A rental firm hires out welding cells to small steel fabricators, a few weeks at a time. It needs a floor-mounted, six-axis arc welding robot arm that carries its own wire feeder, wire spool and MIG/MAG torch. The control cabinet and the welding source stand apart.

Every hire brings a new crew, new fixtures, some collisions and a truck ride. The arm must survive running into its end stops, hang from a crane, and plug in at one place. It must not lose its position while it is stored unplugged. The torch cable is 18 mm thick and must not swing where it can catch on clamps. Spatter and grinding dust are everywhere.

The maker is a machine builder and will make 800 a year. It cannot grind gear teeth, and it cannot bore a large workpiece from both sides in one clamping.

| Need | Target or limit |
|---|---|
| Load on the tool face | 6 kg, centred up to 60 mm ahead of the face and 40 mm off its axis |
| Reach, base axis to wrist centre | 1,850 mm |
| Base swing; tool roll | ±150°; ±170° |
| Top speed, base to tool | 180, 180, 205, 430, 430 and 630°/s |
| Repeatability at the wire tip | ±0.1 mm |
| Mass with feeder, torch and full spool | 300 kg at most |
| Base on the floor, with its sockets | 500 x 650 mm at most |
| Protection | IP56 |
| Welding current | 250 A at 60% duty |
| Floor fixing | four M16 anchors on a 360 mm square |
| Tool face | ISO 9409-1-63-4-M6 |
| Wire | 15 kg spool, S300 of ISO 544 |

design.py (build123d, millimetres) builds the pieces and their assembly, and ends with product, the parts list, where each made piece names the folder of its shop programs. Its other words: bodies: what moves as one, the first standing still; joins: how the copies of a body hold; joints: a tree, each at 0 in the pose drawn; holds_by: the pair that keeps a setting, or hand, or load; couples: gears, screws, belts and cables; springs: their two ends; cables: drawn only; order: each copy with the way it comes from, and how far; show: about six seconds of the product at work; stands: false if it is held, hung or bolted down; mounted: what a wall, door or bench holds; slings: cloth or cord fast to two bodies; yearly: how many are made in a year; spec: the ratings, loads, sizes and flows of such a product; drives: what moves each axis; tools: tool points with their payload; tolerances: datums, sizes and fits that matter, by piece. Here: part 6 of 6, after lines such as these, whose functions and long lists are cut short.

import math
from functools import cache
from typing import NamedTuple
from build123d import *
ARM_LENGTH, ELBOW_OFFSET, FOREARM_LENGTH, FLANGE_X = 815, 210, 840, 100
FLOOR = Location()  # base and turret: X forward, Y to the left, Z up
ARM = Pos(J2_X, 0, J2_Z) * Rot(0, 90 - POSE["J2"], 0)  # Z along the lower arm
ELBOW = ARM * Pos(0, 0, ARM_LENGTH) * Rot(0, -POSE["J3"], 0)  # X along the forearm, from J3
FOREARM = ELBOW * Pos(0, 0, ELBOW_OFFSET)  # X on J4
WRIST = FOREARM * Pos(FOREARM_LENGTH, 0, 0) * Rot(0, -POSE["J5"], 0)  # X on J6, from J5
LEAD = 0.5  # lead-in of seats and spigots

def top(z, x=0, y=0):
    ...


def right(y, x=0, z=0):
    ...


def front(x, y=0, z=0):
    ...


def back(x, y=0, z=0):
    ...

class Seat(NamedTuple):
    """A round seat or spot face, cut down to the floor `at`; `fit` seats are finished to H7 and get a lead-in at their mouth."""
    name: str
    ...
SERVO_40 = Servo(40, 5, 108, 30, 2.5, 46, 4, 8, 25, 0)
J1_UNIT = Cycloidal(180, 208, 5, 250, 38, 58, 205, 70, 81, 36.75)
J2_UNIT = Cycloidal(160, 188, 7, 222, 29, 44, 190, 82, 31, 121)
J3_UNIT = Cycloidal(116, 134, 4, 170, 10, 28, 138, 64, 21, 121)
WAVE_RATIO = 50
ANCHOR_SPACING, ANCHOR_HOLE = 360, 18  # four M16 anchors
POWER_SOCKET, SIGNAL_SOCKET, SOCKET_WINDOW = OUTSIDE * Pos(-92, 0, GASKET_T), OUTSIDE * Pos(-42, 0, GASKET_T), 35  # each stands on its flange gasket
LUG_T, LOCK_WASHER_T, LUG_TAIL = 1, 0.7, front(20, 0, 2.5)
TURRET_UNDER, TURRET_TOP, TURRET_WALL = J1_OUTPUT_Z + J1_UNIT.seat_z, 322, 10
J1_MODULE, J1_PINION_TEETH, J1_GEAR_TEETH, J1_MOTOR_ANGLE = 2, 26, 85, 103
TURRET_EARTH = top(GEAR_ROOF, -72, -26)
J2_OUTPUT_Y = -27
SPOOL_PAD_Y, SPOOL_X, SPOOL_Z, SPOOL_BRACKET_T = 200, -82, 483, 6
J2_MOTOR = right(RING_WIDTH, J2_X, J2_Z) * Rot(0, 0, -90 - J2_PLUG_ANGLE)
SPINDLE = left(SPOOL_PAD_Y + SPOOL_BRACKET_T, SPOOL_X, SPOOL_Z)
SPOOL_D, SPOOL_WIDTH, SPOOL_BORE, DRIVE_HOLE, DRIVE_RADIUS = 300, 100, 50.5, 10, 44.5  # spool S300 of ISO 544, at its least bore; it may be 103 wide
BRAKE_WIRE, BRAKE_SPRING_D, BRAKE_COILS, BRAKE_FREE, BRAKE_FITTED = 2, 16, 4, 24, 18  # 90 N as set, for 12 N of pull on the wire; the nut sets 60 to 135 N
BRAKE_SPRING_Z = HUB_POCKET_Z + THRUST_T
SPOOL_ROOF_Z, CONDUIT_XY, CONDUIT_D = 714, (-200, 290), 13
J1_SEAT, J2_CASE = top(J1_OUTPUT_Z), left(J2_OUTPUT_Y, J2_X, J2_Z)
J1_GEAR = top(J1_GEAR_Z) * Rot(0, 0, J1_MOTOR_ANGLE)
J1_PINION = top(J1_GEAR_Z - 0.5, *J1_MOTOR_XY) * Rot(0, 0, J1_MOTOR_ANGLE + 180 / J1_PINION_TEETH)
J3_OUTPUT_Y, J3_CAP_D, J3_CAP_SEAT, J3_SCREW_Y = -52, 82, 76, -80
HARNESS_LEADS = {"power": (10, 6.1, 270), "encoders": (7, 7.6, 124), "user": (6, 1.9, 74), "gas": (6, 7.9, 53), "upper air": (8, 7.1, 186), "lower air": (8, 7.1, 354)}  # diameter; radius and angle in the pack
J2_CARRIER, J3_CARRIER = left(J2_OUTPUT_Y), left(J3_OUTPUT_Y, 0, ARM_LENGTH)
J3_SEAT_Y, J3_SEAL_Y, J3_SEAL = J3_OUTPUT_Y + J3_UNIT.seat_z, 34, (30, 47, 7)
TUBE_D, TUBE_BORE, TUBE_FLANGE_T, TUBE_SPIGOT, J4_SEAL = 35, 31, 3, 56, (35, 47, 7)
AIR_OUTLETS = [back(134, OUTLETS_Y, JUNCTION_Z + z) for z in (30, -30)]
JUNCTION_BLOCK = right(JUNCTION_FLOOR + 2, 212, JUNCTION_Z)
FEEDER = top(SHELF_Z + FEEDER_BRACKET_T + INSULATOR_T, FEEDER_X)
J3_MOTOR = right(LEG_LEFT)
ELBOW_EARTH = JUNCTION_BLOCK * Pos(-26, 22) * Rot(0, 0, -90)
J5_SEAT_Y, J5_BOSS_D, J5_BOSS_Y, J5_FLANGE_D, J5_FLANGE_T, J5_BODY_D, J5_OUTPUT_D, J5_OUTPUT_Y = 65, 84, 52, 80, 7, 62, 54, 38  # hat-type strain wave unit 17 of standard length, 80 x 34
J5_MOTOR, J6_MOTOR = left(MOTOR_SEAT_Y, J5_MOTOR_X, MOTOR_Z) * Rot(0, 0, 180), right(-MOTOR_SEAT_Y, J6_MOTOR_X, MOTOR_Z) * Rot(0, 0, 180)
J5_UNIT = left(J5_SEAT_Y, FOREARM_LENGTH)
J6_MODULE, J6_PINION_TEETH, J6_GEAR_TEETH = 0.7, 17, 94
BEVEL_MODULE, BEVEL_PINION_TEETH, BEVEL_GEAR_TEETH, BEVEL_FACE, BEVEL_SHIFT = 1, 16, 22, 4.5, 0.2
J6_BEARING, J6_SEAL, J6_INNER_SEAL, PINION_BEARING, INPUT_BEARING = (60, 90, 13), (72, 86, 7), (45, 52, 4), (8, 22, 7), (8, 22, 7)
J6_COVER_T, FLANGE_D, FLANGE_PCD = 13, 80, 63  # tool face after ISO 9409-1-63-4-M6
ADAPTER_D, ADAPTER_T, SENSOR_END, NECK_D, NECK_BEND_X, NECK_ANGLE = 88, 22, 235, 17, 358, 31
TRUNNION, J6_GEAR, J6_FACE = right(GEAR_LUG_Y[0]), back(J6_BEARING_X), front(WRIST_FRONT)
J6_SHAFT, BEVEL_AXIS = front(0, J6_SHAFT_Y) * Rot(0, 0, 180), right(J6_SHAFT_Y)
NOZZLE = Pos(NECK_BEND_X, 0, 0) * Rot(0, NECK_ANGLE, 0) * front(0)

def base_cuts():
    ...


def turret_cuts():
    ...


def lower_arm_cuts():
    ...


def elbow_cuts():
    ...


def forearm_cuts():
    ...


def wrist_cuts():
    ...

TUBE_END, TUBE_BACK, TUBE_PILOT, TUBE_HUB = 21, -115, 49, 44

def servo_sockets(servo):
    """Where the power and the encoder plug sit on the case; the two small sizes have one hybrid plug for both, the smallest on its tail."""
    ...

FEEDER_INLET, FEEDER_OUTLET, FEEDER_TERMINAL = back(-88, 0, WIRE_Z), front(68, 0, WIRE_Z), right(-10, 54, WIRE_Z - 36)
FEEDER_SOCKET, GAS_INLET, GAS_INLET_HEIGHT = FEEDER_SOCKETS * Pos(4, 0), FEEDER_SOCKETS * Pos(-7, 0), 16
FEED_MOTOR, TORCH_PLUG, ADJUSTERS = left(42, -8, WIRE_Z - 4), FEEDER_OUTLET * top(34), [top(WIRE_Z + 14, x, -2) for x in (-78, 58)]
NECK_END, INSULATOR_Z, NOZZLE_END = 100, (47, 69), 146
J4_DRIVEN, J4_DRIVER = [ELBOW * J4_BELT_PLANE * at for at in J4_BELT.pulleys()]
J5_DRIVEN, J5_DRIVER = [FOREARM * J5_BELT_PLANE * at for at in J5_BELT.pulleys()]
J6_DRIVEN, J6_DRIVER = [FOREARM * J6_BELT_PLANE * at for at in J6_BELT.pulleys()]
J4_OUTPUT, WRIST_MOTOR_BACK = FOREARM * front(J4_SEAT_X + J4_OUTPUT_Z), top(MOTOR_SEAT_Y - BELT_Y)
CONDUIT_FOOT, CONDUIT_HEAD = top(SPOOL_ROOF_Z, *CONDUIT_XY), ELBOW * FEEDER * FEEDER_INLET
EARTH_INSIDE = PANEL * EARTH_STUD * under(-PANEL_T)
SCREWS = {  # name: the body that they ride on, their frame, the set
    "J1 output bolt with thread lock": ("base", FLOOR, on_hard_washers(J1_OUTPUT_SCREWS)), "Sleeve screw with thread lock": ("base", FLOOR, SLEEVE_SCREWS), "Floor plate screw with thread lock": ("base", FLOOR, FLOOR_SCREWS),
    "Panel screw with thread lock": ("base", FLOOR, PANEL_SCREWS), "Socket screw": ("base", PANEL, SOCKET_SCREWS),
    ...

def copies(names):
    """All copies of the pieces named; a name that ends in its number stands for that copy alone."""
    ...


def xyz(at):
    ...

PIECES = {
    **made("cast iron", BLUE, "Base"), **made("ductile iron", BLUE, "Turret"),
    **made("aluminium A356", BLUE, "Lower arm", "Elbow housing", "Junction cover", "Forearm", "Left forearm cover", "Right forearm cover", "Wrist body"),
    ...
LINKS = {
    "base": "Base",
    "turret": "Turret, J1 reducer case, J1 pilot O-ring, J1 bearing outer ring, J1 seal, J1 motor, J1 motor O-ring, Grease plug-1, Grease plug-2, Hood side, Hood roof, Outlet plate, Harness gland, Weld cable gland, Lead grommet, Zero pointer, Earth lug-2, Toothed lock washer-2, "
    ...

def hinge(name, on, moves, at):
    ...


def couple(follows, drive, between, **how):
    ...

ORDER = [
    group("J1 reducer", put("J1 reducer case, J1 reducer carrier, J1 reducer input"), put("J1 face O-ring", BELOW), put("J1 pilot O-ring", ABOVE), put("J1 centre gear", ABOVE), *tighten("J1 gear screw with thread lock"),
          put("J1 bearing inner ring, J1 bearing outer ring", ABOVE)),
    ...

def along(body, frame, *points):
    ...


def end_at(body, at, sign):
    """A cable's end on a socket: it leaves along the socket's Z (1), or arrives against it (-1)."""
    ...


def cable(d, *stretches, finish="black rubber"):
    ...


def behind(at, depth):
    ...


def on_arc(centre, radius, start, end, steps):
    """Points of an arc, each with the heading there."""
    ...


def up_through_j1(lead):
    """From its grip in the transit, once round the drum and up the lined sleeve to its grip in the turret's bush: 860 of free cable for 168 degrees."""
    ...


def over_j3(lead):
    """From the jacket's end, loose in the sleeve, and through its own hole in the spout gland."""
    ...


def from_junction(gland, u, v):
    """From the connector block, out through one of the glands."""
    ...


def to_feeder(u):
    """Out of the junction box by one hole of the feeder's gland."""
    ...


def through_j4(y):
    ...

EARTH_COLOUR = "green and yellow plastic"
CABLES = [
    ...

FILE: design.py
    cable(8, from_junction(0, 0, 4.3), along("elbow", ELBOW, (149, -43, 224), (122, -39, 225), *[(x, y, 228) for (x, y), _ in on_arc((78, -21), 25, -45, -270, 5)]), through_j4(4.2),
          along("forearm", FOREARM, (330, 8, 22), (362, 18, 52), (398, 22, 75), (426, 22, 75), (450, 22, 74.5), (478, 30, 62), (497, 48, 51), (514, 62, 50)), end_at("forearm", FOREARM * J6_MOTOR * servo_sockets(SERVO_40)[0], -1)),
    cable(6, end_at("elbow", ELBOW * JUNCTION_BLOCK * back(-15, 0, 15), 1), to_feeder(3.2), end_at("elbow", ELBOW * FEEDER * FEEDER_SOCKET, -1)),
    cable(HARNESS_LEADS["gas"][0], over_j3("gas"), along("elbow", ELBOW, (153, -117, 167), (162, -107, 183), (158, -98, 196)), to_feeder(-3.2), end_at("elbow", ELBOW * FEEDER * GAS_INLET * top(GAS_INLET_HEIGHT), -1)),  # gas hose
    cable(18, end_at("elbow", ELBOW * FEEDER * TORCH_PLUG * top(60), 1), along("elbow", FOREARM, (110, 0, -4), (160, 0, -6)), along("forearm", FOREARM, (292, 0, -6), (335, 6, -6), (400, 28, -12), (472, 2, -18), (545, -28, -6), (618, -2, 7), (690, 28, -4), (770, 8, 4)),
          along("wrist", WRIST, (4, 0, -10), (50, 0, -1)), along("flange", WRIST, (100, 0, 0), (146, 0, 0))),
    cable(CONDUIT_D, end_at("turret", CONDUIT_FOOT * top(34), 1),
          along("turret", FLOOR, (-230, 288, 792), (-310, 280, 808), (-426, 262, 795), (-503, 240, 765), (-599, 210, 689), (-694, 178, 610), (-757, 155, 582), (-798, 135, 608), (-809, 110, 680)),
          along("elbow", ELBOW, (-975, 85, -244), (-874, 58, -101), (-726, 35, 30), (-542, 18, 132), (-416, 8, 180), (-298, 2, 206)), end_at("elbow", CONDUIT_HEAD * top(34), -1)),
    *[cable(HARNESS_LEADS[lead][0], over_j3(lead), along("elbow", ELBOW, *way_on), end_at("elbow", ELBOW * at * top(14), 1), finish="black plastic")
      for lead, at, way_on in zip(("upper air", "lower air"), AIR_OUTLETS, ([(161, -125, 164), (187, -124, 184), (192, -122, 212), (177, -109, 231), (146, -89, 230)],
                                                                            [(158, -114, 163), (174, -94, 192), (182, -91, 225), (205, -88, 240), (232, -86, 230), (241, -90, 199),  # round the connector block
                                                                             (228, -89, 166), (204, -89, 155), (171, -89, 165), (146, -89, 170)]))],
    # the welding wire, where it runs bare: off the spool, and between the feeder's rolls
    cable(1, along("turret", FLOOR, (SPOOL_X - SPOOL_D / 2 + 19.4, CONDUIT_XY[1], SPOOL_Z), (*CONDUIT_XY, SPOOL_ROOF_Z - 40)), end_at("turret", CONDUIT_FOOT * top(34), 1), finish="copper"),
    cable(1, end_at("elbow", ELBOW * FEEDER * FEEDER_INLET, -1), end_at("elbow", ELBOW * FEEDER * FEEDER_OUTLET, 1), finish="copper"),

    # earth wires
    cable(4, behind(POWER_SOCKET * Pos(11, -29), 18), along("base", FLOOR, (-298, -68, 115), (-296, 10, 119), (-310, 34, 118)), end_at("base", EARTH_INSIDE * LUG_TAIL, -1), finish=EARTH_COLOUR),
    cable(4, end_at("base", EARTH_INSIDE * LUG_TAIL, 1), along("base", FLOOR, (-310, 34, 118), (-280, 24, 112), (-240, 16, 80)), up_through_j1("earth"), along("turret", FLOOR, (-16, -22, 305), (-32, -27, 303), (-43, -28, 291)),
          end_at("turret", TURRET_EARTH * LUG_TAIL, -1), finish=EARTH_COLOUR),
    cable(4, end_at("elbow", ELBOW * JUNCTION_BLOCK * back(-15, -22, 16), 1), along("elbow", ELBOW * JUNCTION_BLOCK, (-26, -18, 10)), end_at("elbow", ELBOW * ELBOW_EARTH * LUG_TAIL, -1), finish=EARTH_COLOUR)]


def located(cuts, face, registers, zones):
    """A casting's fits are H7; the seats named in `zones` also have a position to `face` and `registers`."""
    zones = {name: zone for zone, names in zones.items() for name in names.split(", ")}
    wall = lambda seat: xyz(seat.at * Pos(seat.d / 2, 0, (seat.height - LEAD) / 2))
    seats = [{"at": wall(cut), "size": "H7", **({"position": zones[cut.name]} if cut.name in zones else {})} for cut in cuts if isinstance(cut, Seat) and cut.fit and "pick-up" not in cut.name]
    return {"general": "ISO 2768-mK", "datums": [xyz(face), *[wall(cut) for name in registers.split(", ") for cut in cuts if cut.name == name]], "features": seats}


# The sun gears of J2 and J3 ride on their motors' shafts: each reducer's seat is a datum, and the motor's seat stays within 0.03 (J2) and 0.02 (J3) of its axis.
TOLERANCES = {
    "Base": located(base_cuts(), J1_SEAT * Pos(J1_UNIT.output / 2 - 3, 0), "reducer seat", {}),
    "Turret": located(turret_cuts(), top(TURRET_UNDER, J1_UNIT.pilot / 2 + 4), "J1 reducer seat, J2 reducer seat", {0.06: "J1 bearing seat, J1 motor seat, J2 motor seat"}),
    "Lower arm": located(lower_arm_cuts(), J2_CARRIER * Pos(J2_UNIT.output / 2 - 3, 0), "J2 seat", {0.2: "J3 seat"}),
    "Elbow housing": located(elbow_cuts(), right(J3_SEAT_Y, J3_UNIT.pilot / 2 + 2), "J3 reducer seat", {0.04: "J3 motor seat", 0.2: "J4 reducer seat"}),
    "Forearm": located(forearm_cuts(), J5_UNIT * Pos(J5_BODY_D / 2 + 2, 0), "J5 reducer seat", {0.06: "J5 bearing seat"}),
    "Wrist body": located(wrist_cuts(), J6_GEAR * Pos(J6_BEARING[1] / 2 - 2, 0), "J6 bearing seat", {0.06: "cartridge seat, trunnion seat, J5 output seat"}),
    "J4 tube flange": {"general": "ISO 2768-mK", "features": [{"at": [TUBE_D / 2, 0, TUBE_END / 2], "size": "H6"}]},
    "J4 cable tube": {"general": "ISO 2768-mK", "features": [{"at": [TUBE_D / 2, 0, TUBE_END / 2], "size": "h6", "ra": 0.4}]}}

product = {
    "name": "Six-axis arc welding robot, 6 kg, 1,850 mm",
    "yearly": 800,
    "pieces": PIECES,
    "bodies": {body: copies(", ".join([names, *[name for name, (on, _, _) in SCREWS.items() if on == body]])) for body, names in LINKS.items()},
    "joins": [[*copies(pair), kind] for kind, pairs in {
        "weld": ["Hood side, Hood roof", "Guard flange, Guard shell", "Guard shell, Guard end", "Guard flange, Guard apron", "Guard shell, Guard apron"],
        "clamp": ["Harness sleeve, Harness saddle-4", "Harness sleeve, Spout gland"],
        "press": ["J1 bearing inner ring, J1 centre gear", "J1 seal, Turret", "J2 seal, Turret", "J3 seal, Elbow housing", "J4 seal, J4 motor plate", "J6 seal, J6 bearing cover",
                  "Cap O-ring, Lower arm", "J6 inner seal, Tool flange", "Flange ring, Tool flange", "J4 cable tube, J4 tube flange", "J1 stop pin, Base", "J2 stop pin, Lower arm", "J3 stop pin, Elbow housing", "J1 dowel, Base", "J2 dowel, Lower arm",
                  "Wrist dowel, Wrist body", "Spool key pin, Spool spindle", "Spool drive pin, Spool hub", "Cable transit, Base", "Bevel pinion, J6 input shaft", "Bevel wheel, J6 pinion shaft",
                  *[f"{piece}-{k}, {seat}" for piece, seat in (("J3 dowel", "Lower arm"), ("J4 dowel", "Elbow housing"), ("Forearm dowel", "Forearm"), ("Driver way plug", "Forearm")) for k in (1, 2)],
                  "J5 bearing inner ring, J5 trunnion", "J5 bearing outer ring, Forearm", "J6 bearing inner ring, Tool flange", "Flange dowel, Tool flange",
                  "Sleeve liner, J1 cable sleeve", "Pinion pin, Bevel pinion", "Wheel pin, Bevel wheel", "Wrist cable guide, Wrist body", "Nozzle insulator, Torch neck", "Lead grommet, Turret",
                  "Feed motor, Feeder frame",  # it comes screwed to its gear case, on a pilot
                  *[f"Pinion bearing inner ring-{k}, J6 pinion shaft" for k in (1, 2)],
                  *[f"Input bearing outer ring-{k}, J5 trunnion" for k in (1, 2)]]}.items() for pair in pairs],
    "joints": [
        hinge("J1", "base", "turret", J1_SEAT), hinge("J2", "turret", "lower arm", ARM * right(J2_OUTPUT_Y)), hinge("J3", "lower arm", "elbow", ELBOW * right(J3_OUTPUT_Y)),
        hinge("J4", "elbow", "forearm", J4_OUTPUT), hinge("J5", "forearm", "wrist", WRIST * right(0)), hinge("J6", "wrist", "flange", WRIST * J6_FACE),
        hinge("J1 gear", "turret", "J1 gear", J1_GEAR), hinge("J1 rotor", "turret", "J1 rotor", J1_PINION), hinge("J2 rotor", "turret", "J2 rotor", J2_MOTOR),
        hinge("J3 rotor", "elbow", "J3 rotor", ELBOW * J3_MOTOR), hinge("J4 input", "elbow", "J4 input", J4_DRIVEN), hinge("J4 rotor", "elbow", "J4 rotor", J4_DRIVER),
        hinge("J5 input", "forearm", "J5 input", J5_DRIVEN), hinge("J5 rotor", "forearm", "J5 rotor", J5_DRIVER), hinge("J6 pinion", "wrist", "J6 pinion", WRIST * J6_SHAFT),
        hinge("J6 input", "wrist", "J6 input", J6_DRIVEN), hinge("J6 rotor", "forearm", "J6 rotor", J6_DRIVER),
        {**hinge("spool", "turret", "spool", SPINDLE), "holds_by": copies("Spool brake washer, Spool hub")}],
    "couples": [
        couple("J1 gear", "J1", "J1 reducer input, J1 reducer carrier", ratio=J1_UNIT.ratio, unit=True),
        couple("J1 rotor", "J1 gear", "J1 pinion, J1 centre gear", ratio=-J1_GEAR_TEETH / J1_PINION_TEETH),
        couple("J2 rotor", "J2", "J2 reducer input, J2 reducer carrier", ratio=J2_UNIT.ratio, unit=True),
        couple("J3 rotor", "J3", "J3 reducer input, J3 reducer carrier", ratio=-J3_UNIT.ratio, unit=True),
        couple("J4 input", "J4", "J4 wave generator, J4 reducer output", ratio=-WAVE_RATIO, unit=True), couple("J4 rotor", "J4 input", "J4 motor pulley, J4 pulley", belt="J4 belt-1"),
        couple("J5 input", "J5", "J5 wave generator, J5 reducer output", ratio=WAVE_RATIO, unit=True), couple("J5 rotor", "J5 input", "J5 motor pulley, J5 pulley", belt="J5 belt-1"),
        # J5 turns this train too, since the input shaft lies on its axis, and the controller makes up for it; here the J6 rotor follows J6 alone
        couple("J6 pinion", "J6", "J6 pinion shaft, J6 ring gear", ratio=-J6_GEAR_TEETH / J6_PINION_TEETH),
        couple("J6 input", "J6 pinion", "Bevel pinion, Bevel wheel", ratio=-BEVEL_GEAR_TEETH / BEVEL_PINION_TEETH), couple("J6 rotor", "J6 input", "J6 motor pulley, J6 pulley", belt="J6 belt-1")],
    # The peaks of J2 and J5 are those of their reducers, that of J1 is half its reducer's, to spare the lower arm, and at that of J6 its bevel teeth bear 1,180 N/mm2; the drives limit the current to them.
    "drives": [{"joint": axis, "by": copies(f"{axis} motor, {axis} motor rotor"), "rated": rated, "peak": peak, "speed": speed, "brake": True, **({"with": "J5"} if axis == "J6" else {})}
               for axis, rated, peak, speed in (("J1", 730, 980, 180), ("J2", 780, 1960, 180), ("J3", 320, 950, 205), ("J4", 53, 160, 430), ("J5", 13.4, 34, 430), ("J6", 10, 15, 630))],
    "springs": [{"copy": "Spool brake spring-1", "from": ["turret", xyz(SPINDLE * top(BRAKE_SPRING_Z))], "to": ["turret", xyz(SPINDLE * top(BRAKE_SPRING_Z + BRAKE_FITTED))]}],
    "tools": [{"on": "Tool flange-1", "at": xyz(WRIST * front(FLANGE_X)), "payload_kg": 6}],
    "tolerances": TOLERANCES,
    "slings": [["Harness sleeve-1", "lower arm", "elbow"]],
    "cables": CABLES,
    "order": ORDER,
    "show": [
        {"move": {"J1": -35, "J2": -22, "J3": -8, "J4": 20, "J5": -12, "J6": 40}, "seconds": 1.2},
        {"move": {"J1": -30, "J2": -36, "J3": -6, "J4": 25, "J5": -2, "J6": 100}, "seconds": 0.8},
        {"move": {"J1": 0, "J2": -30, "J3": -15, "J4": 0, "J5": 0, "J6": 0, "spool": 90}, "seconds": 1.3, "steady": True},
        {"move": {"J1": 30, "J2": -36, "J3": -6, "J4": -25, "J5": -2, "J6": -100, "spool": 180}, "seconds": 1.3, "steady": True},
        {"move": {"J1": 0, "J2": 0, "J3": 0, "J4": 0, "J5": 0, "J6": 0}, "seconds": 1.4}],
    "stands": False,
    "mounted": ["Base-1"],
    "spec": {"grams": 235000 + 26000,
             "ip": 56,
             "flows": [{"of": "shielding gas", "bar": 0.3, "in": xyz(WRIST * front(SENSOR_END - 26)), "out": xyz(WRIST * NOZZLE * Pos(5.4, 0, NOZZLE_END - 3)), "bore": 2}],
             "mates": [["Tool flange-1", f"PCD {FLANGE_PCD}"], ["Base-1", f"holes {ANCHOR_SPACING}"]]},
}
